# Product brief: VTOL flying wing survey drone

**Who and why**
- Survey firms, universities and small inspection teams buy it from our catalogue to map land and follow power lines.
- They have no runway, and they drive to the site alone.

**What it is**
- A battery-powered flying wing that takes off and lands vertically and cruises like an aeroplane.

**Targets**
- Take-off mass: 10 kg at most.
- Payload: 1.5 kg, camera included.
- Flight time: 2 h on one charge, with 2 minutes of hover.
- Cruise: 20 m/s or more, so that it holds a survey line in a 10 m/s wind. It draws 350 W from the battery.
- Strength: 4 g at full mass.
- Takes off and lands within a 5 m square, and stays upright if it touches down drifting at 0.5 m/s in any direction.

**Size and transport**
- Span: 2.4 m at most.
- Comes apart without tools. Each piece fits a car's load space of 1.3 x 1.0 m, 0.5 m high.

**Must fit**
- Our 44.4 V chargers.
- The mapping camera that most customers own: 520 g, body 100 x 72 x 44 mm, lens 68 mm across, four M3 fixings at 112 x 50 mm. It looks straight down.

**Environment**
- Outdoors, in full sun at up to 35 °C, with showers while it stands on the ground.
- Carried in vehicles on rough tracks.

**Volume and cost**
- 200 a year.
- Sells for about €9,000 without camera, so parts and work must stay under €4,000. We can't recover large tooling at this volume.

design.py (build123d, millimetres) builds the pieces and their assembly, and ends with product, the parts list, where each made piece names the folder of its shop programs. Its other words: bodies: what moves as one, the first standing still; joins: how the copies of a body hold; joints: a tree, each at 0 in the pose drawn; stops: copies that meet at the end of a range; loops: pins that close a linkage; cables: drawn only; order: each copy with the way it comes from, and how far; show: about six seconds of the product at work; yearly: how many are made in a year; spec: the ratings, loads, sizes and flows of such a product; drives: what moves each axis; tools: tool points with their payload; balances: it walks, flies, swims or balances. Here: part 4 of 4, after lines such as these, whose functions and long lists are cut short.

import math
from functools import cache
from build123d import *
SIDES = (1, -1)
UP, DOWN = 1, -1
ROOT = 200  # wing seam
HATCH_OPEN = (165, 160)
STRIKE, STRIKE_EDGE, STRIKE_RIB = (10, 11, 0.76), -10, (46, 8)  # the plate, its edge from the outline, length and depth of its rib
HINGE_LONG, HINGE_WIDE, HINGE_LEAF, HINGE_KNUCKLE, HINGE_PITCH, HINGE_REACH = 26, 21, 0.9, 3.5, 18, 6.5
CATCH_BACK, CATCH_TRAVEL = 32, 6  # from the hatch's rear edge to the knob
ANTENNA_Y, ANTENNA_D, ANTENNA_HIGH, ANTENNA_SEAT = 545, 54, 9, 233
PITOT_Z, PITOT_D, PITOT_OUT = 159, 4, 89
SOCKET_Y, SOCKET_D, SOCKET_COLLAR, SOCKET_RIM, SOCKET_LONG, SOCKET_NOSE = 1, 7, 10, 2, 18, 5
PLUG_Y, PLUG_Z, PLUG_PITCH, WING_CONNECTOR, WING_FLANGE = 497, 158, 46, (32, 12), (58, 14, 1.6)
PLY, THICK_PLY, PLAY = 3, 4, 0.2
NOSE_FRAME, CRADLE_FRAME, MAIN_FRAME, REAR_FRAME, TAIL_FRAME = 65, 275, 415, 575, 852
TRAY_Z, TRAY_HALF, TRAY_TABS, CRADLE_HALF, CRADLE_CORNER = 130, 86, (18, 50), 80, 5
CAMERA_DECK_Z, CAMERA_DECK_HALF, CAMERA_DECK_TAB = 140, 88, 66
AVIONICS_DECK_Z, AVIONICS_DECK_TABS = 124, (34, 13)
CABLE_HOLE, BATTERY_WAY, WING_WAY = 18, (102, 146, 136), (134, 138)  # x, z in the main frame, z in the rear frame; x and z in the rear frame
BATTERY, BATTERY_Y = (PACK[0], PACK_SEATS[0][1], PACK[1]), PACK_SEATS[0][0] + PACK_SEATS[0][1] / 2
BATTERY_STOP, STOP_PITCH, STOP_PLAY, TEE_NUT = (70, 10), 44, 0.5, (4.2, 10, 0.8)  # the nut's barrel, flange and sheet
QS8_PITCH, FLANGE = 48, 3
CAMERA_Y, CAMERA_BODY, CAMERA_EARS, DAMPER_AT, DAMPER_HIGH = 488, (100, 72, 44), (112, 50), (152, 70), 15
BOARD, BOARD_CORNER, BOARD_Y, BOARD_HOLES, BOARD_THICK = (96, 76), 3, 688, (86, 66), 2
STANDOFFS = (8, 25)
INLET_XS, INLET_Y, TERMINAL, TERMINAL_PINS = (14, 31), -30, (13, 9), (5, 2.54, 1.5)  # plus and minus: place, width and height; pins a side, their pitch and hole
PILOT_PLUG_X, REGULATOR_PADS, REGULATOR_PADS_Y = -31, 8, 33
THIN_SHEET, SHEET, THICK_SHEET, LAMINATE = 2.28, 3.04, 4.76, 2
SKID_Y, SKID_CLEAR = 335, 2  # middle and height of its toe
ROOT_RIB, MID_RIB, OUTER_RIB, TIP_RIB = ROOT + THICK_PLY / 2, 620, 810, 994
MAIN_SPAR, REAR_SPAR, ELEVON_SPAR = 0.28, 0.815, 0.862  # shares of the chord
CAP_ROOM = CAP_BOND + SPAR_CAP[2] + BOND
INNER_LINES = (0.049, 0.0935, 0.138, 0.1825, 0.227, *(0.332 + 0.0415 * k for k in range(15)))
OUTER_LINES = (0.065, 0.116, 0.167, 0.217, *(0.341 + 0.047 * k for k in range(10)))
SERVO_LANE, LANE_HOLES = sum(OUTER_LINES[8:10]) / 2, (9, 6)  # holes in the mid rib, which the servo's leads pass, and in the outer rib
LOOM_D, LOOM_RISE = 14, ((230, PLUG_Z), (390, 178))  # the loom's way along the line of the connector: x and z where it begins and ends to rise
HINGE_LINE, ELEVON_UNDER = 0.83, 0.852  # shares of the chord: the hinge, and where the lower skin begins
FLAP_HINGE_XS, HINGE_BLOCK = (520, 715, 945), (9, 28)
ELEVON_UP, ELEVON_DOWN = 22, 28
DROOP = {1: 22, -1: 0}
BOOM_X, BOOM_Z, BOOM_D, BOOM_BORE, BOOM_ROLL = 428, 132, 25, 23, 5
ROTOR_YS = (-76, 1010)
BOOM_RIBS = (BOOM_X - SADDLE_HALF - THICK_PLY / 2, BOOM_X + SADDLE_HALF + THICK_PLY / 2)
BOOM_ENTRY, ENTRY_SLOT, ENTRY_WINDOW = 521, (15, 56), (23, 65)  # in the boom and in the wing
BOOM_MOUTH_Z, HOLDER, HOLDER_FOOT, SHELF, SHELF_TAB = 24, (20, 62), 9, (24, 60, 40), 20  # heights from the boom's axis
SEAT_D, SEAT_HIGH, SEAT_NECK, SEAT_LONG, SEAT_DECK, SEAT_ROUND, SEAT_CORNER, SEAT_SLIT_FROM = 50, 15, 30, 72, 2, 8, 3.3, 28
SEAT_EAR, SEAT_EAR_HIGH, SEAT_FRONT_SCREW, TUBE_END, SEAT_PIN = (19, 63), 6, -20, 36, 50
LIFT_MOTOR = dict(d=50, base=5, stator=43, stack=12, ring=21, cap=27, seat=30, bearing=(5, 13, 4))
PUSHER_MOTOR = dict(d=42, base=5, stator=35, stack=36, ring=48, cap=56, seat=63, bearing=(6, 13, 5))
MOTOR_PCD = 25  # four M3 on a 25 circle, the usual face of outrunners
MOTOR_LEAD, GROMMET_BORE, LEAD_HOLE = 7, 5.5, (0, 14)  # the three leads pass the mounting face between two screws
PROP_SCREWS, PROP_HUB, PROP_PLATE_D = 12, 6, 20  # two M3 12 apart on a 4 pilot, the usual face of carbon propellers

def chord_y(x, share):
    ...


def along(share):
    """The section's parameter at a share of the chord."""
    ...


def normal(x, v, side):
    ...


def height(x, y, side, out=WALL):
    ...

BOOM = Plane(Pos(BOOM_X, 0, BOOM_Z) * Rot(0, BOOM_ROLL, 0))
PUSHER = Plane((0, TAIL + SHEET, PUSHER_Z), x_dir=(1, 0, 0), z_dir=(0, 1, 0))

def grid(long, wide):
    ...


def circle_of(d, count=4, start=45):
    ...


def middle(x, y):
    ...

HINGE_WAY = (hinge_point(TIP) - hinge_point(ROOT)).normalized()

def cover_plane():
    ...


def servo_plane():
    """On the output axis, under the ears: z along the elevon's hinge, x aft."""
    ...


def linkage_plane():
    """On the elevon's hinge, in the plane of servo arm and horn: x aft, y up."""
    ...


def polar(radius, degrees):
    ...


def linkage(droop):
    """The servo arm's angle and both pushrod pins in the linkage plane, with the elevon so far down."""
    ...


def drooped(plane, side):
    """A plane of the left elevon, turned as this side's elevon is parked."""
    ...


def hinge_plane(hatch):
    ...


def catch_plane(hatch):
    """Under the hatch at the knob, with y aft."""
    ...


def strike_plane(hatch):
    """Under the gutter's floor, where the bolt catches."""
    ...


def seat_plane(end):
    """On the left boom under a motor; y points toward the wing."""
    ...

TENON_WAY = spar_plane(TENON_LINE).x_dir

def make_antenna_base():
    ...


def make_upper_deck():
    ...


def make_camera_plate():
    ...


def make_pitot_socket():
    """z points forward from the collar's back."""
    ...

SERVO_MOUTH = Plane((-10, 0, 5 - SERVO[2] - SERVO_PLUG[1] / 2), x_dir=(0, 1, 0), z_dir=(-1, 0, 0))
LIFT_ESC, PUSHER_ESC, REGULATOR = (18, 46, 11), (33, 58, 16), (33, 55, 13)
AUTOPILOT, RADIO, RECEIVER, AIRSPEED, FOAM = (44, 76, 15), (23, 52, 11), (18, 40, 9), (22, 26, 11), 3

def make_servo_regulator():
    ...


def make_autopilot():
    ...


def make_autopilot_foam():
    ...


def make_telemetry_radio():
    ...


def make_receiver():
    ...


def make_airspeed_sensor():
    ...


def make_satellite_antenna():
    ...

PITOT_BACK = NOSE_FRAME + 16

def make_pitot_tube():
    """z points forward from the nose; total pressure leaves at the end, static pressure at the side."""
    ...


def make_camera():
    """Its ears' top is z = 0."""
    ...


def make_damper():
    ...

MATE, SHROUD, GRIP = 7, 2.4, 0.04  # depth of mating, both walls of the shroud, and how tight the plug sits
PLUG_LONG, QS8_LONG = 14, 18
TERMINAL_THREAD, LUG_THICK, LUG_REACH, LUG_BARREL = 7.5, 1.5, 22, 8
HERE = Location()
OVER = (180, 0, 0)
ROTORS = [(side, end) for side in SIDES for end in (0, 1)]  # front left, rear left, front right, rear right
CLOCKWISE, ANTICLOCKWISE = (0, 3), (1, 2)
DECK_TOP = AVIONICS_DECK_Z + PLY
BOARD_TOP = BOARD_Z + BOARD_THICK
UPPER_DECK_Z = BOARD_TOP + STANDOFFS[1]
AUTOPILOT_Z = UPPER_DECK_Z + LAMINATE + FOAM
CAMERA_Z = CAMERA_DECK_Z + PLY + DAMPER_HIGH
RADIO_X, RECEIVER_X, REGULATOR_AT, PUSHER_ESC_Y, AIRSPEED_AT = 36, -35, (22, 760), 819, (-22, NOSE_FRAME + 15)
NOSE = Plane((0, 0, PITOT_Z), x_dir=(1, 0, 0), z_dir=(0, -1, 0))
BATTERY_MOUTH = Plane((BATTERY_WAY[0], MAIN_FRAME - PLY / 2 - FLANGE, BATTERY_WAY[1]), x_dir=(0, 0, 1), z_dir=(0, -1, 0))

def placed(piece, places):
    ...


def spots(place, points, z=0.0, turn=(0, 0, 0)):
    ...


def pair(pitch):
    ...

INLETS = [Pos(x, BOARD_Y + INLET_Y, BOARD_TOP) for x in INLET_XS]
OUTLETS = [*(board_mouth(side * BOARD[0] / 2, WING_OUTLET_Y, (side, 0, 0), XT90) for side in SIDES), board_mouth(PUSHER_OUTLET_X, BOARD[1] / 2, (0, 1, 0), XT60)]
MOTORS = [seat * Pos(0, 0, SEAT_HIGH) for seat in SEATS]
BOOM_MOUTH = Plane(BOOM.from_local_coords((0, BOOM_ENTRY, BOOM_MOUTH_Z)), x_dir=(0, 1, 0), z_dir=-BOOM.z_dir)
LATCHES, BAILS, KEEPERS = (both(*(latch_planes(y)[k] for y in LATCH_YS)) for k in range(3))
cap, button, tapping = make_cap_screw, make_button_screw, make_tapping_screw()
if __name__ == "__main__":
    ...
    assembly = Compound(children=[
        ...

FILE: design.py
        *placed(button(3, 6), [*spots(Pos(0, BOARD_Y), grid(*BOARD_HOLES), AVIONICS_DECK_Z, OVER), *spots(Pos(0, BOARD_Y), grid(*BOARD_HOLES), UPPER_DECK_Z + LAMINATE)]),  # Deck screw, thread lock
        Pos(0, BOARD_Y, UPPER_DECK_Z) * make_upper_deck(),  # Upper deck-1
        Pos(0, BOARD_Y, UPPER_DECK_Z + LAMINATE) * make_autopilot_foam(),  # Autopilot foam-1
        Pos(0, BOARD_Y, AUTOPILOT_Z) * make_autopilot(),  # Autopilot-1
        Pos(RADIO_X, BOARD_Y, UPPER_DECK_Z + LAMINATE) * make_telemetry_radio(),  # Telemetry radio-1
        Pos(RECEIVER_X, BOARD_Y, UPPER_DECK_Z + LAMINATE) * make_receiver(),  # Receiver-1
        Pos(*REGULATOR_AT, DECK_TOP) * make_servo_regulator(),  # Servo regulator-1
        HERE * make_antenna_base(),  # Antenna base-1
        Pos(0, ANTENNA_Y, ANTENNA_SEAT) * make_satellite_antenna(),  # Satellite antenna-1
        NOSE.offset(-SOCKET_Y).location * make_pitot_socket(),  # Pitot socket-1
        NOSE.location * make_pitot_tube(),  # Pitot tube-1
        Pos(*AIRSPEED_AT, TRAY_Z + PLY) * Rot(0, 0, 90) * make_airspeed_sensor(),  # Airspeed sensor-1

        *placed(make_damper(), spots(Pos(0, CAMERA_Y), grid(*DAMPER_AT), CAMERA_DECK_Z + PLY)),  # Damper
        Pos(0, CAMERA_Y, CAMERA_Z) * make_camera_plate(),  # Camera plate-1
        *placed(button(3, 6), [*spots(Pos(0, CAMERA_Y), grid(*DAMPER_AT), CAMERA_DECK_Z, OVER), *spots(Pos(0, CAMERA_Y), grid(*DAMPER_AT), CAMERA_Z + SHEET)]),  # Damper screw, thread lock
        Pos(0, CAMERA_Y, CAMERA_Z) * make_camera(),  # Camera-1
        *placed(button(3, 6), spots(Pos(0, CAMERA_Y), grid(*CAMERA_EARS), CAMERA_Z - 3, OVER)),  # Camera screw, thread lock
    ])


# ---------------------------------------------------------------- the product

WHITE, WHITE_SHEET, BLACK, ANODISED, BRIGHT, CARBON = "#f4f4f2 paint", "#f4f4f2 plastic", "#141414 paint", "#141414 anodised", "aluminium", "#262628 plastic"
AL = "aluminium 6061-T6"
HANDS = {1: "Left", -1: "Right"}
ROTOR_NAMES = [f"{('front', 'rear')[end]} {HANDS[side].lower()} rotor" for side, end in ROTORS]
HATCH_NAMES = ("Main hatch", "Tail hatch")


def made(material, finish, *names, **words):
    return {name: {"folder": name.lower().replace(" ", "_"), "material": material, "finish": finish, **words} for name in names}


def bought(what, material, finish, grams, **words):
    return {"bought": what, "material": material, "finish": finish, "grams": grams, **words}


def thread(d, start, end, male=False):
    return {"male": male, "d": d, "pitch": {2: 0.4, 2.5: 0.45, 3: 0.5, 4: 0.7, 5: 0.8, 6: 1}[d], "from": list(start), "to": list(end)}


def tapped(d, points, z0, z1):
    return [thread(d, (*at, z0), (*at, z1)) for at in points]


def motor_parts(name, what, motor, grams, bell_threads):
    parts = (("base", AL, BRIGHT), ("stator", "copper", "copper"), ("bearing", "bearing steel 100Cr6", "steel"), ("bell", AL, BRIGHT), ("rotor ring", "mild steel S235", BLACK))
    threads = {"base": {"threads": tapped(3, circle_of(MOTOR_PCD), 0, motor["base"])}, "bell": {"threads": bell_threads}}
    return {f"{name} {part}": bought(what, material, finish, g, **threads.get(part, {})) for (part, material, finish), g in zip(parts, grams)}


SERVO_NAME = "digital metal-geared servo with potentiometer, 28.5 x 13 x 31, 250:1, 6 V, 0.75 N m"
LATCH_NAME, HATCH_HINGE_NAME, CATCH_NAME, FLAP_HINGE_NAME = "miniature over-centre draw latch with spring-wire bail and safety catch, 50 long", "miniature butt hinge 26 x 21", "sealed spring-loaded hatch bolt, 5 across, 6 travel", "pinned nylon control hinge 16 x 30 with glue slots"
STAINLESS = "stainless steel 304"
INNER_STIFFENERS, OUTER_STIFFENERS = ([f"{bay} stiffener {chr(ord('A') + k)}" for k in range(len(lines))] for bay, lines in (("Inner", INNER_LINES), ("Outer", OUTER_LINES)))
LATCH_BRACKETS, KEEPER_BRACKETS = ([f"{end} {part} bracket" for end in ("Front", "Rear")] for part in ("latch", "keeper"))
HATCH_BOWS = (("Front hatch bow", "Rear hatch bow"), ("Tail hatch bow",))
PIECES = {
    **made("ASA", WHITE_SHEET, "Lower shell", "Upper shell", *HATCH_NAMES, "Main hatch rim", "Tail hatch rim"),
    **made("ASA", WHITE_SHEET, *(f"{hand} {part}" for hand in HANDS.values() for part in ("upper skin", "lower skin", "elevon top", "elevon bottom"))),
    **made("ASA", WHITE, "Antenna base", *(f"{hand} {part}" for hand in HANDS.values() for part in ("winglet", "servo cover"))),
    **made("ASA", "#141414 plastic", "Plug holder"),
    **made("ASA", WHITE_SHEET, "Belly skid"),
    **made("plywood", WHITE, "Side rib", "Inner elevon rib", "Outer elevon rib"),
    **made("plywood", "birch", "Nose frame", "Cradle frame", "Main frame", "Rear frame", "Tail frame", "Camera deck", "Avionics deck", "Battery stop", "Hatch stringer"),
    **made("plywood", "birch", "Root rib", "Inner boom rib", "Outer boom rib", "Mid rib", "Outer rib", "Tip rib", "Main spar", "Rear spar", "Elevon spar"),
    **made("phenolic laminate", "#3a2a1c plastic", "Horn", "Upper deck"),
    **made("plywood", "birch", "Battery tray"),
    **made(AL, BRIGHT, "Firewall", "Camera plate", *LATCH_BRACKETS, *KEEPER_BRACKETS, "Hinge nut plate", "Servo frame", "Pusher plate", "Pitot socket"),
    **made(AL, ANODISED, "Front saddle", "Rear saddle", "Saddle cap", "Leg", "Motor seat", "Seat cap", "Hub plate"),
    **made(STAINLESS, "stainless steel", "Pushrod", "Strike plate"),
    **made("FR4", "green", "Power board"),
    **made("plywood", "birch", "Longeron", "Inner spar web", "Boom spar web", "Hinge block", "Socket shelf", "Main strike rib", "Tail strike rib", *HATCH_BOWS[0], *HATCH_BOWS[1]),
    **made(AL, BRIGHT, "Joint plate", "Main doubler", "Rear doubler"),
    **made("foam", "white foam", *INNER_STIFFENERS, *OUTER_STIFFENERS),
    "Spar cap": bought("pultruded carbon strip 10 x 1 x 860", "carbon fibre", CARBON, 13.5),
    **{f"{place} tape": bought(f"glass fibre tape 25 x 0.3, {long} long, laid in resin", "glass fibre", "#c9d2a8 plastic", grams, flexible=True) for place, long, grams in (("Nose", 630, 7), ("Left wing", 900, 11), ("Right wing", 900, 11))},
    **{f"{hand} {skin_} liner": bought(f"rigid PVC foam strip 39 x 3, {long} long, laid in resin", "foam", "white foam", grams, flexible=True) for hand in HANDS.values() for skin_, long, grams in (("upper", 175, 1.6), ("lower", 85, 0.8))},
    **{f"{hatch} seal": bought(f"self-adhesive soft EPDM foam strip 4 x 5, {long} long", "foam", "black foam", grams) for hatch, long, grams in zip(HATCH_NAMES, (1000, 680), (2.6, 1.8))},
    "Boom": bought("carbon tube 25 x 23, cut and drilled to order", "carbon fibre", CARBON, 116),
    "Main joiner": bought("carbon tube 20 x 18 x 914", "carbon fibre", CARBON, 85),
    "Rear joiner": bought("carbon tube 12 x 10 x 816", "carbon fibre", CARBON, 43),
    "Main body sleeve": bought("glass fibre sleeve tube 21.6 x 20.2", "glass fibre", "#c9d2a8 plastic", 33),
    "Rear body sleeve": bought("glass fibre sleeve tube 13.6 x 12.2", "glass fibre", "#c9d2a8 plastic", 20),
    "Main wing sleeve": bought("glass fibre sleeve tube 21.6 x 20.2, one end plugged", "glass fibre", "#c9d2a8 plastic", 22),
    "Rear wing sleeve": bought("glass fibre sleeve tube 13.6 x 12.2, one end plugged", "glass fibre", "#c9d2a8 plastic", 11),
    "Lead grommet": bought("flanged rubber grommet for a 7 mm hole, 5.5 bore", "rubber EPDM", "black rubber", 0.1),
    "Terminal boot": bought("insulating boot for an M5 board terminal with its lug", "rubber EPDM", "black rubber", 2),
    "Tee nut": bought("pronged tee nut M3 for 3 mm plywood", "mild steel S235", "zinc steel", 0.6, threads=tapped(3, [(0, 0)], -PLY, TEE_NUT[2])),
    "Foot": bought("rubber end cap for 6 mm rod", "rubber EPDM", "black rubber", 0.5),
    **motor_parts("Lift motor", "brushless outrunner motor 4312, 250 KV, 44.4 V, 36 A", LIFT_MOTOR, (24, 86, 2.5, 27, 48), tapped(3, pair(PROP_SCREWS), LIFT_MOTOR["seat"], LIFT_MOTOR["seat"] - 5)),
    **motor_parts("Pusher motor", "brushless outrunner motor 3536, 230 KV, 44.4 V, 40 A, with a Hall sensor for parking", PUSHER_MOTOR, (24, 146, 3, 36, 78), tapped(3, pair(PROP_SCREWS), PUSHER_MOTOR["seat"], PUSHER_MOTOR["seat"] - 5)),
    "Clockwise propeller": bought("carbon propeller 16 x 5.4, clockwise", "carbon fibre", CARBON, 27),
    "Anticlockwise propeller": bought("carbon propeller 16 x 5.4, anticlockwise", "carbon fibre", CARBON, 27),
    "Pusher propeller": bought("carbon pusher propeller 17 x 11", "carbon fibre", CARBON, 48),
    "Lift speed controller": bought("sensorless brushless speed controller 50 A, 75 V, with input capacitors and heat spreader", "aluminium", BLACK, 28),
    "Pusher speed controller": bought("brushless speed controller 60 A, 75 V, with propeller parking, finned case", "aluminium", BRIGHT, 62),
    "Servo case": bought(SERVO_NAME, "aluminium", "#8a1c1c paint", 24),
    "Servo arm": bought(SERVO_NAME, "aluminium", BLACK, 2),
    "Elevon hinge wing leaf": bought(FLAP_HINGE_NAME, "PA6", "white plastic", 0.3),
    "Elevon hinge moving leaf": bought(FLAP_HINGE_NAME, "PA6", "white plastic", 0.2),
    "Hatch hinge fixed leaf": bought(HATCH_HINGE_NAME, STAINLESS, "stainless steel", 2.6),
    "Hatch hinge moving leaf": bought(HATCH_HINGE_NAME, STAINLESS, "stainless steel", 2),
    "Catch housing": bought(CATCH_NAME, "aluminium", BRIGHT, 6.5),
    "Catch bolt": bought(CATCH_NAME, STAINLESS, "stainless steel", 4.8),
    "Latch base": bought(LATCH_NAME, STAINLESS, "stainless steel", 2.2),
    "Latch lever": bought(LATCH_NAME, STAINLESS, "stainless steel", 4.5),
    "Latch bail": bought(LATCH_NAME, "stainless spring steel 301", "stainless steel", 0.8, flexible=True),
    "Latch keeper": bought("slotted keeper for miniature draw latch", STAINLESS, "stainless steel", 1.9),
    "Battery": bought("lithium-ion battery pack 12S, 44.4 V, 18 Ah, 799 Wh, 200 A for 30 s, with protection, fuse and thermistor", "lithium cells", "#26344d plastic", 3105),
    "Battery strap": bought("hook-and-loop battery strap 20 x 500", "fabric", "black fabric", 8, flexible=True),
    "Battery socket": bought("QS8 panel socket, 8 mm contacts, 200 A", "PA6", "black plastic", 22, threads=tapped(3, pair(QS8_PITCH), -FLANGE, 0)),
    "Battery plug": bought("QS8-S anti-spark plug, 8 mm contacts, 200 A", "PA6", "black plastic", 18),
    "Board inlet": bought("board terminal M5, 13 x 13, 25 pins, 250 A", "brass", "tin", 11, threads=tapped(5, [(0, 0)], TERMINAL[1], TERMINAL[1] - TERMINAL_THREAD)),
    "Ring lug": bought("tinned ring lug M5 for 10 mm2, with sleeve", "copper", "tin", 3),
    "Wing outlet": bought("XT90PW board socket, 90 A", "PA6", "yellow plastic", 9),
    "Wing outlet plug": bought("XT90 plug, 90 A", "PA6", "yellow plastic", 8),
    "Board outlet": bought("XT60PW board socket, 60 A", "PA6", "yellow plastic", 4),
    "Outlet plug": bought("XT60 plug, 60 A", "PA6", "yellow plastic", 4),
    **{f"{place} socket": bought("floating blind-mate panel socket, 2 power contacts of 90 A and 5 signal contacts", "PA6", "black plastic", 12) for place in ("Wing", "Boom")},
    "Float bush": bought("flanged steel spacer 3.1 x 4 x 1.8, rim 8", STAINLESS, "stainless steel", 0.25),
    **{f"{place} plug": bought("blind-mate panel plug, 2 power contacts of 90 A and 5 signal contacts", "PA6", "black plastic", 12) for place in ("Wing", "Boom")},
    "Servo plug": bought("three-pole locking servo plug, 3 A", "PA6", "black plastic", 0.4),
    "Autopilot": bought("autopilot with gyroscopes, accelerometers and barometer, 5 V 2 W", "ABS", "#2b2b2e plastic", 45),
    "Autopilot foam": bought("self-adhesive damping foam 3 mm", "foam", "dark grey foam", 2),
    "Telemetry radio": bought("telemetry radio 900 MHz with antenna, 6 V 1 W", "ABS", "#2b2b2e plastic", 22),
    "Receiver": bought("radio control receiver 2.4 GHz with antennas, 5 V 0.5 W", "ABS", "#2b2b2e plastic", 10),
    "Servo regulator": bought("switching regulator, 90 V to 6 V, 10 A", "aluminium", BRIGHT, 57),
    "Satellite antenna": bought("satellite receiver with antenna, compass, buzzer and safety switch, 5 V 1 W", "ASA", "#111111 plastic", 33),
    "Pitot tube": bought("pitot-static tube 4 x 170", "aluminium", BRIGHT, 6),
    "Airspeed sensor": bought("differential pressure sensor, 5 V", "ABS", "#2b2b2e plastic", 7),
    "Camera": bought("mapping camera with 35 mm lens, 6 V 4 W", "aluminium", BLACK, 520),
    "Damper": bought("rubber buffer mount 10 x 15, two M3 holes", "rubber", "black rubber", 3, threads=[*tapped(3, [(0, 0)], 0, 4.5), *tapped(3, [(0, 0)], DAMPER_HIGH, DAMPER_HIGH - 4.5)]),
    "Short standoff": bought("hexagon standoff M3 x 8, tapped through", "aluminium", BRIGHT, 0.4, threads=tapped(3, [(0, 0)], 0, STANDOFFS[0])),
    "Long standoff": bought("male-female hexagon standoff M3 x 25 + 6", "aluminium", BRIGHT, 1.7, threads=[thread(3, (0, 0, 0), (0, 0, -6), True), *tapped(3, [(0, 0)], STANDOFFS[1], STANDOFFS[1] - 7)]),
    **{name: {"bought": size} for size, names in {
        "ISO7380 M2.5x5": ("Hinge screw, locking patch", "Cover screw, locking patch"),
        "ISO7380 M2.5x6": ("Latch screw, locking patch",),
        "ISO7380 M3x6": ("Deck screw, thread lock", "Damper screw, thread lock", "Camera screw, thread lock", "Wing connector screw, thread lock", "Boom connector screw, thread lock"),
        "ISO7380 M3x8": ("Connector screw, thread lock", "Stop screw, locking patch"),
        "ISO7380 M3x12": ("Hub screw, thread lock",),
        "ISO7380 M3x20": ("Pusher hub screw, thread lock",),
        "ISO7380 M5x8": ("Terminal screw, locking patch",),
        "ISO4762 M3x6": ("Lift motor screw, thread lock",),
        "ISO4762 M3x8": ("Pusher motor screw, thread lock", "Firewall screw, thread lock"),
        "ISO4762 M3x12": ("Seat screw, thread lock",),
        "ISO4762 M4x16": ("Clamp screw, thread lock",),
        "TAPPING 2.2x6.5": ("Servo screw",),
        "CLINCH M3": ("Clinch nut",),
        "INSERT M3x4": ("Insert",),
        "ROD M5x16": ("Leg stud, thread lock",),
        "ISO2338 3x6": ("Dowel",),
        "ISO2338 3x8": ("Saddle pin",),
        "ISO10511 M2": ("Pushrod nut",),
    }.items() for name in names},
}


def nth(k, *names, each=1):
    """The copies of these pieces that belong to the k-th side, rotor or hatch, counted from 0."""
    return [f"{name}-{k * each + i + 1}" for name in names for i in range(each)]


def one(name, k=0):
    return f"{name}-{k + 1}"


def xyz(vector):
    return [round(v, 4) for v in vector]


def axis_of(place, way=(0, 0, 1)):
    return (place * Pos(*way)).position - place.position


def join(how, firsts, seconds):
    return [[a, b, how] for a in firsts for b in seconds]


def put(copies, way=None, travel=30, **words):
    step = {"put": [copies] if isinstance(copies, str) else copies, **words}
    return step if way is None else {**step, "from": xyz(Vector(way).normalized()), "travel": travel}


def group(name, *steps):
    return {"group": name, "steps": list(steps)}


ABOVE, BELOW, AHEAD, BEHIND = (0, 0, 1), (0, 0, -1), (0, -1, 0), (0, 1, 0)
SHELLS = nth(0, "Lower shell", "Upper shell")
SIDE_RIBS, LONGERONS, STRIKE_RIBS = nth(0, "Side rib", each=2), nth(0, "Longeron", each=2), nth(0, "Main strike rib", "Tail strike rib")
BOARD_SOCKETS = [*nth(0, "Wing outlet", each=2), "Board outlet-1", *nth(0, "Board inlet", each=2)]
BOARD_PLUGS = [*nth(0, "Wing outlet plug", each=2), "Outlet plug-1"]
bodies, joints, loops, stops, drives = {"airframe": []}, [], [], [], []

# Body: the frame is slotted together and bonded, with the firewall, between the shells
# Every glue face is masked from varnish, paint and anodising, and cut edges are sanded to clean wood. Wood and metal are bonded in epoxy, the skins in elastic polyurethane
# The lift controllers are bonded to their caps with heat-conducting resin, so that the rotors' wash cools them through the seat
# Pusher controller, regulator, radios, autopilot, sensor and antenna sit on double-sided tape and the pitot tube in silicone; they peel off
# Plugs are held by their contacts' friction, and grommets and boots by their own spring
# The straps close by hook and loop
joins = [
    [*SHELLS, "glue"],
    *join("glue", SHELLS, [*SIDE_RIBS, *nth(0, "Nose tape", "Nose frame", "Cradle frame", "Main frame", "Rear frame", "Firewall"), *LONGERONS]),
    *join("glue", LONGERONS, nth(0, "Firewall", "Tail frame", "Avionics deck")),
    ["Tail frame-1", "Lower shell-1", "glue"], ["Belly skid-1", "Lower shell-1", "glue"],
    *join("glue", SIDE_RIBS, nth(0, "Cradle frame", "Main frame", "Rear frame", "Main body sleeve", "Rear body sleeve")),
    *join("glue", ["Battery tray-1"], [*nth(0, "Nose frame", "Cradle frame", "Main frame", "Airspeed sensor"), *nth(0, "Tee nut", each=8)]),
    *(link for k in (0, 1) for link in join("glue", nth(k, *LATCH_BRACKETS), [SIDE_RIBS[k], "Upper shell-1"])),
    *join("glue", ["Camera deck-1"], nth(0, "Main frame", "Rear frame")),
    *join("glue", ["Avionics deck-1"], nth(0, "Rear frame", "Tail frame", "Pusher speed controller", "Servo regulator")),
    *join("glue", ["Upper shell-1"], [*nth(0, "Main hatch rim", "Tail hatch rim", "Antenna base"), *STRIKE_RIBS, "Hinge nut plate-1", "Hinge nut plate-3"]),
    *join("glue", ["Upper deck-1"], nth(0, "Autopilot foam", "Telemetry radio", "Receiver")),
    ["Autopilot-1", "Autopilot foam-1", "glue"], ["Satellite antenna-1", "Antenna base-1", "glue"], *join("glue", ["Pitot tube-1"], nth(0, "Pitot socket", "Nose frame")),
    *(link for k in (0, 1) for link in join("glue", [one("Joint plate", k)], [SIDE_RIBS[k], *nth(0, "Main body sleeve", "Rear body sleeve")])),
    *(link for k in range(4) for link in join("press", nth(k, "Clinch nut", each=2), [one("Joint plate", k)])),
    *join("solder", ["Power board-1"], BOARD_SOCKETS),
    *([plug_, socket_, "press"] for plug_, socket_ in zip(BOARD_PLUGS, BOARD_SOCKETS)),
    ["Battery plug-1", "Battery socket-1", "press"], ["Lead grommet-5", "Pusher plate-1", "press"], *([*nth(k, "Terminal boot", "Board inlet"), "press"] for k in (0, 1)),
    *join("tie", nth(0, "Battery strap", each=2), ["Battery-1"]),
]
order = [
    group("frame",
          put("Main frame-1"), put("Battery socket-1", AHEAD), put(nth(0, "Connector screw, thread lock", each=2), BEHIND),
          group("tray", put("Battery tray-1"), put(nth(0, "Tee nut", each=8), BELOW), put(nth(0, "Battery stop", each=2), ABOVE), put(nth(0, "Stop screw, locking patch", each=4), ABOVE)),
          put("@tray", AHEAD), put("Cradle frame-1", BELOW, 130), put("Nose frame-1", AHEAD),
          put("Camera deck-1", BEHIND), put("Rear frame-1", BEHIND), put("Avionics deck-1", BEHIND), put("Tail frame-1", BEHIND), put(LONGERONS, ABOVE, 50), put("Firewall-1", BEHIND),
          put(nth(0, "Damper", each=4), ABOVE, 120), put(nth(0, "Damper screw, thread lock", each=4), BELOW, 70),
          put("Camera plate-1", ABOVE, 120), put(nth(1, "Damper screw, thread lock", each=4), ABOVE, 100),
          put(nth(0, "Short standoff", each=4), ABOVE, 130), put(nth(0, "Deck screw, thread lock", each=4), BELOW, 60),
          *(step for k, side in enumerate(SIDES) for step in (
              group(f"side rib {k + 1}", put(one("Joint plate", k)), put(nth(k, "Clinch nut", each=2), (-side, 0, 0)), put(SIDE_RIBS[k], (side, 0, 0)), put(nth(k, *LATCH_BRACKETS), (-side, 0, 0)),
                    put(one("Wing socket", k), (side, 0, 0)), put(nth(k, "Float bush", each=2), (side, 0, 0)), put(nth(k, "Wing connector screw, thread lock", each=2), (side, 0, 0))),
              put(f"@side rib {k + 1}", (side, 0, 0)))),
          put(nth(0, "Main body sleeve", "Rear body sleeve"), (1, 0, 0), 2 * ROOT + 10)),
    put("Lower shell-1"), put("Nose tape-1", ABOVE, 120), put("@frame", ABOVE, 120),
    group("top", put("Upper shell-1"), put(["Hinge nut plate-1", "Hinge nut plate-3"], BELOW, 110), put(nth(0, "Main hatch rim", "Tail hatch rim"), BELOW, 130), put(nth(0, "Strike plate", each=2), BELOW, 110),
          put(STRIKE_RIBS, BELOW, 110), put(nth(0, "Main hatch seal", "Tail hatch seal"), ABOVE, 90), put("Antenna base-1", ABOVE, 40), put("Pitot socket-1", AHEAD)),
    put("@top", ABOVE, 130), put("Belly skid-1", BELOW),
    put(nth(0, "Main joiner", "Rear joiner"), (1, 0, 0), 700),
]

# Wings with elevons, servos and booms
# For transport each wing slides off its joiners once its two latches are open; latches and wings are listed shut, as part of the airframe
# Latches and keepers sit on their brackets' edges, metal on metal, and pull the two seam ribs together; the skins take none of that pull
# Flat latches, hinges, catches, nut plates and servo frames are bedded in sealant or filled resin on the curved skins, which isn't drawn
propellers = {k: one(name, n) for name, ks in (("Clockwise propeller", CLOCKWISE), ("Anticlockwise propeller", ANTICLOCKWISE)) for n, k in enumerate(ks)}
for k, side in enumerate(SIDES):
    hand, mirror_x = HANDS[side], lambda v: Vector(v.X * side, v.Y, v.Z)
    name, outward, inward = hand.lower(), (side, 0, 0), (-side, 0, 0)
    upper, lower, winglet, top, bottom, cover = (f"{hand} {part}-1" for part in ("upper skin", "lower skin", "winglet", "elevon top", "elevon bottom", "servo cover"))
    crossed = nth(k, "Inner boom rib", "Outer boom rib", "Mid rib", "Outer rib")
    ribs, spars, sleeves = [*crossed, *nth(k, "Root rib", "Tip rib")], nth(k, "Main spar", "Rear spar"), nth(k, "Main wing sleeve", "Rear wing sleeve")
    webs, caps, blocks = [*nth(k, "Inner spar web", "Boom spar web"), spars[0]], nth(k, "Spar cap", each=2), nth(k, "Hinge block", each=3)
    inner_foam, outer_foam, tape, plate = nth(k, *INNER_STIFFENERS), nth(k, *OUTER_STIFFENERS), f"{hand} wing tape-1", one("Joint plate", k + 2)
    saddles, pins = nth(k, "Front saddle", "Rear saddle"), nth(k, "Saddle pin", each=6)
    liners, shelf, shelf_nuts, holder = (f"{hand} upper liner-1", f"{hand} lower liner-1"), one("Socket shelf", k), nth(k + 4, "Tee nut", each=2), one("Plug holder", k)
    inside = nth(k, "Elevon spar", "Inner elevon rib", "Outer elevon rib", "Horn")
    fixed_leaves, moving_leaves = (nth(k, f"Elevon hinge {leaf} leaf", each=3) for leaf in ("wing", "moving"))
    hinge_way, boom_up, under = mirror_x(HINGE_WAY), mirror_x(BOOM.z_dir), mirror_x(cover_plane().z_dir)
    elevon_down, elevon_aft = -mirror_x(drooped(Plane.XY, side).z_dir), sum((normal(x, along(HINGE_LINE), UP) for x in FLAP_HINGE_XS[::2]), Vector()).cross(Vector(1, 0, 0))
    link = drooped(linkage_plane(), side)
    over_horn = [xyz(mirror_x(link.x_dir * aft + link.y_dir * up)) for aft, up in ((0, -1.8), (-30, -25))]  # the bottom skin's slot follows the horn's rake
    joins += [
        [upper, lower, "glue"], [top, bottom, "glue"],
        *join("glue", (upper, lower), [*ribs, spars[1], *inner_foam, *outer_foam, tape, winglet]), [upper, caps[0], "glue"], [lower, caps[1], "glue"], *join("glue", caps, [*webs, *crossed]),
        *join("glue", webs[:1], [ribs[4], crossed[0], sleeves[0]]), *join("glue", webs[1:2], crossed[:2]), *join("glue", spars[:1], crossed[1:]),
        *join("glue", spars[1:], [*blocks, *fixed_leaves]), *([block, leaf, "glue"] for block, leaf in zip(blocks, fixed_leaves)), *join("glue", inside[:1], [*moving_leaves, inside[3]]),
        *join("glue", sleeves, [ribs[4], crossed[0], plate]), [sleeves[0], crossed[1], "glue"], [plate, ribs[4], "glue"],
        *join("glue", [one("Main doubler", k)], [sleeves[0], crossed[1]]), *join("glue", [one("Rear doubler", k)], [sleeves[1], crossed[0]]),
        *join("glue", saddles, crossed[:2]), *([pin, saddles[n // 4], "press"] for n, pin in enumerate(pins)), *([pin, crossed[n % 2], "glue"] for n, pin in enumerate(pins)),
        *join("glue", [shelf], [*crossed[:2], *shelf_nuts]), [*nth(k, "Boom plug", "Boom socket"), "press"], [one("Servo plug", k), one("Servo case", k), "press"],
        *join("glue", nth(k, *KEEPER_BRACKETS), [ribs[4], upper]), *join("glue", [upper], [liners[0], *fixed_leaves]), *join("glue", [lower], [liners[1], one("Servo frame", k)]),
        *join("glue", [top], [*inside, *moving_leaves]), *join("glue", [bottom], inside),
        *join("clamp", [one("Boom", k)], nth(k, "Saddle cap", "Seat cap", each=2)),
        [one("Wing plug", k), one("Wing socket", k), "press"],
        *([one("Foot", n), one("Leg", n), "glue"] for n in (2 * k, 2 * k + 1)),
        [one("Dowel", k), one("Front saddle", k), "press"], [holder, one("Boom", k), "glue"], *join("press", nth(k, "Insert", each=2), [holder]),
    ]
    bodies |= {f"{name} elevon": [top, bottom, *inside, *moving_leaves], f"{name} servo arm": [one("Servo arm", k)], f"{name} pushrod": [one("Pushrod", k), *nth(k, "Pushrod nut", each=2)]}
    angle, arm_pin, horn_pin = linkage(DROOP[side])
    at = lambda point: xyz(mirror_x(linkage_plane().from_local_coords(point)))
    down = xyz(hinge_way * -side)  # a positive turn lowers the elevon
    joints += [
        {"name": f"{name} servo", "type": "hinge", "on": "airframe", "moves": f"{name} servo arm", "at": xyz(mirror_x(servo_plane().origin)), "axis": down, "range": [round(angle - linkage(droop)[0], 1) for droop in (-ELEVON_UP, ELEVON_DOWN)]},
        {"name": f"{name} pushrod", "type": "hinge", "on": f"{name} servo arm", "moves": f"{name} pushrod", "at": at(arm_pin), "axis": down},
        {"name": f"{name} elevon", "type": "hinge", "on": "airframe", "moves": f"{name} elevon", "at": at((0, 0)), "axis": down},
    ]
    loops.append({"between": [f"{name} pushrod", f"{name} elevon"], "at": at(horn_pin), "axis": down})
    drives.append({"joint": f"{name} servo", "by": nth(k, "Servo case", "Servo arm"), "rated": 0.5, "peak": 0.75, "speed": 667})
    boom_steps = []
    for n in (2 * k, 2 * k + 1):
        joins += [[one("Dowel", n + 2), one("Motor seat", n), "press"], [one("Lead grommet", n), one("Motor seat", n), "press"], [one("Lift speed controller", n), one("Seat cap", n), "glue"]]
        boom_steps += [
            group(f"seat {n + 1}", put(one("Motor seat", n)), put(one("Dowel", n + 2), boom_up, 45), put(one("Lead grommet", n), -boom_up),
                  put([*nth(n, "Lift motor base", "Lift motor stator", "Lift motor bell", "Lift motor rotor ring"), *nth(n, "Lift motor bearing", each=2)], boom_up),
                  put(nth(n, "Lift motor screw, thread lock", each=4), -boom_up)),
            put(f"@seat {n + 1}", boom_up),
            group(f"seat cap {n + 1}", put(one("Seat cap", n)), put(one("Lift speed controller", n), boom_up)),
            put(f"@seat cap {n + 1}", -boom_up), put(nth(n, "Seat screw, thread lock", each=3), -boom_up)]
    order += [
        group(f"{name} wing",
              put(crossed[0]), put(one("Rear doubler", k), outward), group(f"{name} shelf", put(shelf), put(shelf_nuts, boom_up)), put(f"@{name} shelf", outward),
              group(f"{name} front saddle", put(saddles[0]), put(one("Dowel", k), -boom_up), put(pins[0:4:2], inward), put(pins[1:4:2], outward)),
              group(f"{name} rear saddle", put(saddles[1]), put(pins[4], inward), put(pins[5], outward)),
              put(f"@{name} front saddle", outward), put(f"@{name} rear saddle", outward), put(webs[1], outward), put(crossed[1], outward), put(one("Main doubler", k), outward),
              put(spars[0], outward), put(crossed[2:], ABOVE, 60), put(outer_foam, BELOW, 60),
              group(f"{name} rear spar", put(spars[1]), put(blocks, AHEAD)), put(f"@{name} rear spar", BEHIND, 40), put(one("Tip rib", k), outward),
              put(webs[0], inward),
              group(f"{name} root rib", put(plate), put(nth(k + 2, "Clinch nut", each=2), outward), put(one("Root rib", k), inward), put(nth(k, *KEEPER_BRACKETS), outward)),
              put(f"@{name} root rib", inward), put(inner_foam, BELOW, 60), put(sleeves, inward, 270), put(caps[0], ABOVE), put(caps[1], BELOW),
              group(f"{name} lower skin", put(lower), put(tape, ABOVE), put([liners[1], one("Servo frame", k)], ABOVE, 50)), put(f"@{name} lower skin", BELOW, 80),
              group(f"{name} upper skin", put(upper), put(liners[0], BELOW, 70)), put(f"@{name} upper skin", ABOVE, 80),
              put(one("Wing plug", k), inward), put(nth(k + 2, "Wing connector screw, thread lock", each=2), inward),
              put(winglet, mirror_x(TENON_WAY)),
              group(f"{name} elevon", put(top), put([*fixed_leaves, *moving_leaves], elevon_down, 40), put(inside[0], elevon_down, 40), put(inside[1:], elevon_down, 40), put(bottom, path=over_horn)),
              put(f"@{name} elevon", elevon_aft, 90),
              group(f"{name} servo", put(cover), put(nth(k, "Servo case", "Servo arm"), -under, 40), put(nth(k, "Servo screw", each=2), hinge_way), put(one("Servo plug", k), -mirror_x(servo_plane().x_dir))),
              put(f"@{name} servo", under, 40), put(nth(k, "Cover screw, locking patch", each=4), under),
              put(one("Pushrod", k), hinge_way, 14), put(nth(k, "Pushrod nut", each=2), -hinge_way, 6),
              *(step for n in (2 * k, 2 * k + 1) for step in (put(one("Latch keeper", n), axis_of(KEEPERS[n])), put(nth(n + 4, "Latch screw, locking patch", each=2), axis_of(KEEPERS[n])))),
              put(one("Boom socket", k), -boom_up, 50), put(nth(k + 2, "Float bush", each=2), -boom_up), put(nth(k, "Boom connector screw, thread lock", each=2), -boom_up),
              group(f"{name} plug holder", put(holder), put(nth(k, "Insert", each=2), boom_up)),
              group(f"{name} boom", put(one("Boom", k)), put(f"@{name} plug holder", boom_up), put(one("Boom plug", k), boom_up), put(nth(k + 2, "Boom connector screw, thread lock", each=2), boom_up), *boom_steps),
              put(f"@{name} boom", -boom_up, 90),
              put(nth(k, "Saddle cap", each=2), -boom_up), put(nth(k, "Clamp screw, thread lock", each=4), -boom_up),
              put(nth(k, "Leg stud, thread lock", each=2), -boom_up), put(nth(k, "Leg", each=2), -boom_up), put(nth(k, "Foot", each=2), -boom_up)),
        put(f"@{name} wing", outward, 270),
        *(step for n in (2 * k, 2 * k + 1) for step in (
            put(nth(n, "Latch base", "Latch lever", "Latch bail"), path=[xyz(axis_of(KEEPERS[n], (3, 0, 1))), xyz(axis_of(LATCHES[n], (0, 0, 60)))]),
            put(nth(n, "Latch screw, locking patch", each=2), axis_of(LATCHES[n])))),
    ]

# Pusher and equipment
order += [
    group("pusher", put("Pusher plate-1"), put("Lead grommet-5", AHEAD),
          put([*nth(0, "Pusher motor base", "Pusher motor stator", "Pusher motor bell", "Pusher motor rotor ring"), *nth(0, "Pusher motor bearing", each=2)], BEHIND),
          put(nth(0, "Pusher motor screw, thread lock", each=4), AHEAD)),
    put("@pusher", BEHIND), put(nth(0, "Firewall screw, thread lock", each=4), BEHIND, 100),
    put(nth(0, "Pusher speed controller", "Servo regulator"), ABOVE, 130),
    group("board", put("Power board-1"), put(BOARD_SOCKETS, ABOVE)),
    put("@board", path=[[0, 0, 20], [0, 6, 0], [0, 0, 100]]), put(nth(0, "Long standoff", each=4), ABOVE, 120),
    *(put(BOARD_PLUGS[k], path=[xyz(mouth.z_dir * (MATE + 1)), [0, 0, (13, 13, 32)[k]], xyz(mouth.z_dir * -30), [0, 0, 90]]) for k, mouth in enumerate(OUTLETS)),
    put(nth(0, "Ring lug", each=2), path=[[0, 0, 10], [0, 20, 0], [0, 0, 100]]), put(nth(0, "Terminal screw, locking patch", each=2), ABOVE, 120),
    put(nth(0, "Terminal boot", each=2), path=[[0, 0, 20], [0, 20, 0], [0, 0, 90]]),
    group("avionics", put("Upper deck-1"), put(nth(0, "Autopilot foam", "Telemetry radio", "Receiver"), ABOVE), put("Autopilot-1", ABOVE)),
    put("@avionics", path=[[0, 0, 5], [0, 8, 0], [0, 0, 100]]), put(nth(1, "Deck screw, thread lock", each=4), ABOVE, 90),
    put("Satellite antenna-1", ABOVE), put("Pitot tube-1", path=[[0, 240, 0], [0, 0, 110]]), put("Airspeed sensor-1", path=[[0, 0, 10], [0, 120, 0], [0, 0, 120]]),
    put("Camera-1", BELOW, 120), put(nth(0, "Camera screw, thread lock", each=4), BELOW, 90),
    put("Battery plug-1", path=[[0, -MATE - 4, 0], [0, 0, 10], [-30, 0, 0], [0, 0, 110]]), put("Battery-1", path=[[0, 0, 8], [0, 12, 0], [0, 0, 120]]), put(nth(0, "Battery strap", each=2), in_place="threaded"),
]

# Hatches
for k, hatch in enumerate(HATCH_NAMES):
    name, hinge, catch = hatch.lower(), hinge_plane(k), catch_plane(k)
    leaf_plate, leaf_screws = one("Hinge nut plate", 2 * k + 1), nth(2 * k + 1, "Hinge screw, locking patch", each=2)
    stringers, bows, rim, seal = nth(0, "Hatch stringer", each=2) if k == 0 else [], nth(0, *HATCH_BOWS[k]), one(f"{hatch} rim"), one(f"{hatch} seal")
    bodies |= {name: [one(hatch), leaf_plate, *stringers, *bows, *leaf_screws, *nth(k, "Hatch hinge moving leaf", "Catch housing")], f"{name} bolt": [one("Catch bolt", k)]}
    joins += join("glue", [one(hatch)], [leaf_plate, *stringers, *bows, one("Catch housing", k)])
    joins += [*join("glue", stringers, bows), *join("glue", [one("Strike plate", k)], [rim, STRIKE_RIBS[k]]), [seal, rim, "glue"]]
    joints += [
        {"name": name, "type": "hinge", "on": "airframe", "moves": name, "at": xyz(hinge.from_local_coords((0, 0, HINGE_KNUCKLE / 2 + 0.02))), "axis": [1, 0, 0], "range": [0, HATCH_OPEN[k]], "after": {f"{name} bolt": CATCH_TRAVEL}, "holds_by": "hand"},
        {"name": f"{name} bolt", "type": "slide", "on": name, "moves": f"{name} bolt", "at": xyz(catch.origin), "axis": xyz(-catch.y_dir), "range": [0, CATCH_TRAVEL], "holds_by": nth(k, "Catch bolt", "Catch housing")},
    ]
    stops += [{"joint": name, "at": 0, "between": [one(hatch), seal]}, *({"joint": f"{name} bolt", "at": end, "between": nth(k, "Catch bolt", "Catch housing")} for end in (0, CATCH_TRAVEL))]
    order += [
        group(name, put(one(hatch)), put([leaf_plate, *stringers], BELOW, 60), put(bows, BELOW, 60), put(nth(k, "Catch housing", "Catch bolt"), -catch.z_dir, 60), put(nth(k, "Hatch hinge fixed leaf", "Hatch hinge moving leaf"), hinge.z_dir), put(leaf_screws, hinge.z_dir)),
        put(f"@{name}", turn={"at": xyz(strike_plane(k).from_local_coords((0, -STRIKE[1] / 2, -STRIKE[2]))), "axis": [1, 0, 0], "angle": -3}, path=[xyz(catch.y_dir * -8 + catch.z_dir * 0.4), [0, 0, 80]]), put(nth(2 * k, "Hinge screw, locking patch", each=2), hinge.z_dir),
    ]

# Propellers go on last
for k, name in enumerate(ROTOR_NAMES):
    up = axis_of(MOTORS[k])
    bodies[name] = [*nth(k, "Lift motor bell", "Lift motor rotor ring", "Hub plate"), propellers[k], *nth(k, "Hub screw, thread lock", each=2)]
    joints.append({"name": name, "type": "hinge", "on": "airframe", "moves": name, "at": xyz(MOTORS[k].position), "axis": xyz(up)})
    drives.append({"joint": name, "by": nth(k, "Lift motor stator", "Lift motor rotor ring"), "rated": 0.75, "peak": 1.35, "speed": 8400 * 6})
    order += [put(propellers[k], up), put(one("Hub plate", k), up), put(nth(k, "Hub screw, thread lock", each=2), up)]
# The pusher's blades reach below the feet: it runs in the air only, and its controller parks it level before the landing
bodies["pusher"] = nth(0, "Pusher motor bell", "Pusher motor rotor ring", "Pusher propeller") + ["Hub plate-5", *nth(0, "Pusher hub screw, thread lock", each=2)]
joints.append({"name": "pusher", "type": "hinge", "on": "airframe", "moves": "pusher", "at": xyz(PUSHER.origin), "axis": list(AHEAD)})
drives.append({"joint": "pusher", "by": nth(0, "Pusher motor stator", "Pusher motor rotor ring"), "rated": 0.9, "peak": 1.6, "speed": 7500 * 6})
order += [put(copy, BEHIND, 40) for copy in bodies["pusher"][2:]]

# Electrics. The battery plug isolates everything; the safety switch on the antenna and the radio stop the motors.
# The pack gives 44.4 V, and 50.4 V when charged. The peaks are those of the motors, all at once
# 44.4 V, 57 A in conversion and 4 x 36 + 40 + 1 = 185 A for seconds: battery with its own fuse, QS8-S plug, 8 AWG pair and two M5 terminals to the power board, which measures current and voltage
# 44.4 V, 20 A each side and 72 A for seconds: board, XT90 plug, 10 AWG pair, wing connector, 10 AWG pair, boom connector, and a 14 AWG pair to each of two lift controllers
# The wing's loom makes a loop over the boom, which lets its plug and its socket come out for soldering
# 44.4 V, 17 A and 40 A for seconds: board, XT60 plug and 12 AWG pair to the pusher controller, and a lead from its parking sensor
# Each controller has three 14 AWG leads to its motor, and all power wires are PTFE-covered
# In the boom the motor's leads lie in a loop and the controller's in a coil, so that the cap comes 60 off; their bullet plugs aren't drawn
# 6 V, 10 A: a fused outlet of the board, servo regulator and the autopilot's servo rail, which feeds both servos, radio and camera
# 5 V, 1 A: the board's converter to the autopilot, which feeds and reads antenna, airspeed sensor and receiver
# Each wing's signal bundle carries two throttle signals, the servo's pulse, 6 V and ground; the pusher has a lead of its own
# Signal bundles and the leads of radio, receiver, antenna, sensor and camera have several cores each, with supply and return; each is drawn as one cable without its plugs
RED, DARK, PALE, GREY = "red rubber", "black rubber", "white rubber", "dark grey rubber"


def cable(d, finish, corners, radius, shift=(0, 0, 0), side=1):
    """Straight runs between the corners, with bends of this radius; shift sets it beside its neighbour."""
    points = [Vector(corner) + Vector(shift) for corner in corners]
    ways = [(b - a).normalized() for a, b in zip(points, points[1:])]
    through = [(points[0] - ways[0] * ways[0].dot(Vector(shift)), ways[0])]
    for point, into, out in zip(points[1:], ways, ways[1:]):
        lead = radius * math.tan(math.radians(into.get_angle(out)) / 2)
        through += [(point - into * lead, into), (point + out * lead, out)]
    through.append((points[-1] - ways[-1] * ways[-1].dot(Vector(shift)), ways[-1]))
    return {"d": d, "finish": finish, "through": [["airframe", *(xyz((v.X * side, v.Y, v.Z)) for v in place)] for place in through]}


def twin(d, corners, radius, apart, side=1):
    return [cable(d, finish, corners, radius, Vector(apart) * k / 2, side) for finish, k in ((RED, 1), (DARK, -1))]


def phases(corners, across, side=1, radius=12, tilt=(0, 0, 0)):
    """Three leads in a bunch; tilt keeps them apart where they run along the y of across."""
    return [cable(2.3, DARK, corners, radius, across.x_dir * x + (across.y_dir + Vector(tilt)) * y, side) for x, y in circle_of(2.8, 3, 90)]


def coil(angle, radius=8.6, turns=3, first=220, last=110, count=36):
    """Corners along the boom's bore, in a seat's frame; the coil begins and ends at this angle, and has 90 to spare."""
    shares = [k / count for k in range(count + 1)]
    return [((at := polar(radius, angle + 360 * turns * t * t * (3 - 2 * t))).X, first + (last - first) * t, at.Y) for t in shares]


def under_stator(motor):
    return (motor["base"] + motor["ring"] + 0.5 - motor["stack"]) / 2 - 1.2


PILOT_FRONT, PILOT_BACK, PILOT_Z = BOARD_Y - AUTOPILOT[1] / 2, BOARD_Y + AUTOPILOT[1] / 2, AUTOPILOT_Z + 7
LEAD_X, LEAD_HIGH, LEAD_LOW = BATTERY_WAY
FEED_X, FEED_LOW = WING_WAY
HOSE_TURN = 34
wing_end, pusher_end = OUTLETS[0].from_local_coords((0, 0, PLUG_LONG)), OUTLETS[2].from_local_coords((0, 0, PLUG_LONG - 4))
feed = [(FEED_X, REAR_FRAME + 30, FEED_LOW), (FEED_X, REAR_FRAME - 35, FEED_LOW), (FEED_X, PLUG_Y, PLUG_Z), (ROOT - PLUG_LONG, PLUG_Y, PLUG_Z)]
loom = [(ROOT + PLUG_LONG, PLUG_Y, PLUG_Z), *((x, PLUG_Y, z) for x, z in LOOM_RISE)]
socket_end, socket_turn = (BOOM_MOUTH.from_local_coords((0, 0, -PLUG_LONG - far)) for far in (0, 13.7))
wing_way = [*loom, (BOOM_X + 15, PLUG_Y, LOOM_RISE[1][1]), (BOOM_X + 15, 572, 172), (BOOM_X - 8, 572, 172), (BOOM_X - 8, 552, 176), socket_turn, socket_end]
lane = lambda x: (x, chord_y(x, SERVO_LANE), middle(x, chord_y(x, SERVO_LANE)))
servo_end, servo_turn, servo_in = (servo_plane().from_local_coords(SERVO_MOUTH.from_local_coords(at)) for at in ((0, 0, 6), (0, 0, 22), (0, 25, 22)))
rib_lane = lane(BOOM_RIBS[1] + 4)
servo_way = [*(Vector(at) + Vector(0, 3, 3) for at in (*loom, (BOOM_X - 12, PLUG_Y, LOOM_RISE[1][1]))), (BOOM_X - 16, *rib_lane[1:]), rib_lane, lane(MID_RIB + 12), servo_in, servo_turn, servo_end]
pack_back = BATTERY_Y + BATTERY[1] / 2
battery_leads = [(k, finish, at * Pos(0, -LUG_REACH, TERMINAL[1] + LUG_BARREL / 2 - 0.5)) for k, finish, at in zip((1, -1), (RED, DARK), INLETS)]
esc_front, esc_back, sensor_z = PUSHER_ESC_Y - PUSHER_ESC[1] / 2, PUSHER_ESC_Y + PUSHER_ESC[1] / 2, TRAY_Z + PLY + 7
pusher_leads = PUSHER.from_local_coords((*LEAD_HOLE, under_stator(PUSHER_MOTOR)))
barbs = [Vector(AIRSPEED_AT[0] + AIRSPEED[1] / 2 + 5, AIRSPEED_AT[1] + y, sensor_z) for y in (-3, 3)]
pusher_way = [(0, esc_back, DECK_TOP + 11), (0, esc_back + 25, DECK_TOP + 11), pusher_leads - Vector(0, 35, 0), pusher_leads]
cables = [
    *twin(5.2, [(20, pack_back, 170), (20, pack_back + 24, 170), (LEAD_X, pack_back + 34, LEAD_HIGH), BATTERY_MOUTH.from_local_coords((0, 0, QS8_LONG))], 20, (0, 0, 16)),
    *(cable(5.2, finish, [BATTERY_MOUTH.from_local_coords((8 * k, 0, -QS8_LONG)), (LEAD_X, CAMERA_Y - 30, LEAD_HIGH + 8 * k), (LEAD_X, CAMERA_Y + 30, LEAD_LOW + 3.4 * k), (LEAD_X, REAR_FRAME + 29 - 4 * k, LEAD_LOW + 3.4 * k),
                          (lug.position.X, REAR_FRAME + 29 - 4 * k, lug.position.Z), lug.position], 20) for k, finish, lug in battery_leads),
    *twin(2.9, [pusher_end, pusher_end + Vector(0, 14, 0), (-9, esc_front - 14, DECK_TOP + 8), (-9, esc_front, DECK_TOP + 8)], 20, (4.6, 0, 0)),
    *phases(pusher_way, PUSHER),
    cable(1, PALE, pusher_way, 12, PUSHER.y_dir * -2.1),
    cable(2, PALE, [(-4, PILOT_BACK, PILOT_Z), (-4, PILOT_BACK + 15, PILOT_Z), (0, esc_front - 12, DECK_TOP + 12), (0, esc_front, DECK_TOP + 12)], 10),
    *twin(2, [(REGULATOR_AT[0], BOARD_Y + REGULATOR_PADS_Y, BOARD_TOP), (REGULATOR_AT[0], BOARD_Y + REGULATOR_PADS_Y, 152), (REGULATOR_AT[0], PILOT_BACK + 16, 152), (REGULATOR_AT[0], PILOT_BACK + 16, DECK_TOP + REGULATOR[2])], 8, (REGULATOR_PADS, 0, 0)),
    *twin(2, [(20, REGULATOR_AT[1] + 15, DECK_TOP + REGULATOR[2]), (20, REGULATOR_AT[1] + 15, 162), (10, PILOT_BACK + 20, PILOT_Z), (10, PILOT_BACK, PILOT_Z)], 9, (2.2, 0, 0)),
    cable(3, GREY, [(PILOT_PLUG_X, PILOT_FRONT + 1, BOARD_TOP + 2), (PILOT_PLUG_X, PILOT_FRONT - 16, BOARD_TOP + 2), (-12, PILOT_FRONT - 16, PILOT_Z - 4), (-12, PILOT_FRONT, PILOT_Z - 4)], 11),
    cable(2, GREY, [(RADIO_X, BOARD_Y + RADIO[1] / 2, PILOT_Z - 4), (RADIO_X, PILOT_BACK + 11, PILOT_Z - 4), (17, PILOT_BACK + 11, PILOT_Z - 4), (17, PILOT_BACK, PILOT_Z - 4)], 8),
    cable(2, GREY, [(RECEIVER_X, BOARD_Y + RECEIVER[1] / 2, PILOT_Z - 4), (RECEIVER_X, PILOT_BACK + 11, PILOT_Z - 4), (-16, PILOT_BACK + 11, PILOT_Z - 4), (-16, PILOT_BACK, PILOT_Z - 4)], 8),
    cable(3.5, DARK, [(0, ANTENNA_Y, ANTENNA_SEAT), (0, ANTENNA_Y, 190), (0, REAR_FRAME + 15, 190), (0, PILOT_FRONT - 20, PILOT_Z + 3), (0, PILOT_FRONT, PILOT_Z + 3)], 14),
    cable(3, DARK, [(7, CAMERA_Y + CAMERA_BODY[1] / 2, PILOT_Z - 2), (7, PILOT_FRONT, PILOT_Z - 2)], 10),
    cable(2, GREY, [(AIRSPEED_AT[0] - AIRSPEED[1] / 2, AIRSPEED_AT[1], sensor_z), (-50, AIRSPEED_AT[1], sensor_z), (-84, 100, 156), (-LEAD_X, 200, LEAD_HIGH), (-LEAD_X, CAMERA_Y - 30, LEAD_HIGH), (-LEAD_X, CAMERA_Y + 30, LEAD_LOW), (-LEAD_X, REAR_FRAME + 18, LEAD_LOW), (-6, REAR_FRAME + 35, PILOT_Z + 1), (-6, PILOT_FRONT, PILOT_Z + 1)], 12),
    cable(3.2, "clear", [(0, PITOT_BACK, PITOT_Z), (0, PITOT_BACK + 11, PITOT_Z), (HOSE_TURN, PITOT_BACK + 11, PITOT_Z), (HOSE_TURN, barbs[1].Y, sensor_z), barbs[1]], 10),
    cable(3.2, "clear", [(8.5, PITOT_BACK - 9, PITOT_Z), (HOSE_TURN - 6, PITOT_BACK - 9, PITOT_Z), (HOSE_TURN - 6, barbs[0].Y, sensor_z), barbs[0]], 9.7),
]
for side in SIDES:
    cables += [
        *twin(3.5, [wing_end, wing_end + Vector(26, 0, 0), (FEED_X, BOARD_Y - 55, FEED_LOW), *feed], 16, (0, 0, 5.4), side),
        cable(3.5, GREY, [(14, PILOT_FRONT, PILOT_Z + 2), (14, PILOT_FRONT - 20, PILOT_Z + 2), (90, PILOT_FRONT - 20, 160), (FEED_X, PILOT_FRONT - 20, FEED_LOW), *feed[1:]], 13, (-5, -5, 0), side),
        *twin(3.5, wing_way, 11, (0, -8, 5.2), side), cable(1.6, PALE, wing_way, 11, side=side),
        *(cable(1.2, finish, servo_way, 8, (0, 0, 1.25 * k), side) for finish, k in ((DARK, -1), (RED, 0), (PALE, 1))),
    ]
    for end, y in enumerate(ROTOR_YS):
        seat, entry = seat_plane(end), abs(BOOM_ENTRY - y) - 6
        for d, finish, x, angle in ((2.3, RED, 4, -25), (2.3, DARK, -4, -155), (1.6, PALE, 0, -60)):
            turns = coil(angle)
            boom_way = [(x, entry, BOOM_MOUTH_Z - PLUG_LONG), (x, entry, turns[0][2]), *turns, (turns[-1][0], TUBE_END - 3, turns[-1][2])]
            cables.append(cable(d, finish, [seat.from_local_coords(at) for at in boom_way], 7, side=side))
        loop = [(*LEAD_HOLE, SEAT_HIGH + under_stator(LIFT_MOTOR)), (*LEAD_HOLE, 6), (0, SEAT_LONG + 12, 6), (0, SEAT_LONG + 12, -8.2), (0, TUBE_END - 3, -8.2)]
        cables += phases([seat.from_local_coords(at) for at in loop], seat, side, 7, seat.z_dir)


def spin(turns):
    return {name: 360 * turns * (-1 if k in CLOCKWISE else 1) for k, name in enumerate(ROTOR_NAMES)}


def steer(left, right):
    """Servo angles for so much elevon down on each side."""
    return {f"{HANDS[side].lower()} servo": round(linkage(DROOP[side])[0] - linkage(droop)[0], 1) for side, droop in zip(SIDES, (left, right))}


product = {
    "name": "VTOL flying wing survey drone",
    "yearly": 200,
    "pieces": PIECES,
    "bodies": bodies,
    "joins": joins,
    "joints": joints,
    "loops": loops,
    "stops": stops,
    "drives": drives,
    "tools": [{"on": "Camera plate-1", "at": [0, CAMERA_Y, CAMERA_Z], "payload_kg": 1.5}],  # the rated payload includes the camera that is drawn
    "balances": True,
    "cables": cables,
    "order": order,
    "show": [
        {"move": steer(-ELEVON_UP, -ELEVON_UP), "seconds": 0.8},
        {"move": steer(ELEVON_DOWN, ELEVON_DOWN), "seconds": 0.8},
        {"move": {**spin(3), **steer(0, 0)}, "seconds": 1.6, "steady": True},
        {"move": {**spin(6), "pusher": 1080, **steer(-ELEVON_UP, ELEVON_UP)}, "seconds": 1.5, "steady": True},
        {"move": {"pusher": 2160, **steer(ELEVON_UP, 0)}, "seconds": 1.5, "steady": True},
    ],
    # With wiring and resin: 9.92 kg with the camera and the 18 Ah pack, balanced at 455, for 2.1 h and 2 min of hover
    # With the full payload and the 13 Ah pack (2.24 kg) in its forward seat: 10.04 kg, balanced at 459 (a margin of 3.6%), for 1.5 h
    "spec": {
        "grams": 10000, "size": [2150, None, None], "volts": 44.4, "watts": 350, "run_hours": 2, "use": "outdoor, vehicle",
        "loads": [  # full thrust of a lift rotor and of the pusher; the battery, and the lift outboard of the boom, at 4 g; the skid in a nose-first touch-down at 2 g, sliding
            {"on": "Motor seat-1", "newtons": 55, "way": xyz(BOOM.z_dir), "at": xyz(MOTORS[0].position)},
            {"on": "Pusher plate-1", "newtons": 60, "way": list(AHEAD), "at": xyz(PUSHER.origin)},
            {"on": "Battery-1", "newtons": 135, "way": list(BELOW), "at": [0, BATTERY_Y, TRAY_Z + PLY + BATTERY[2]]},
            {"on": "Main spar-1", "newtons": 110, "way": list(ABOVE), "at": [700, round(chord_y(700, MAIN_SPAR), 1), round(height(700, chord_y(700, MAIN_SPAR), DOWN, -CAP_ROOM), 1)]},
            {"on": "Belly skid-1", "newtons": 225, "way": xyz(Vector(0, 1, 2).normalized()), "at": [0, SKID_Y, SKID_CLEAR]},
        ],
    },
}
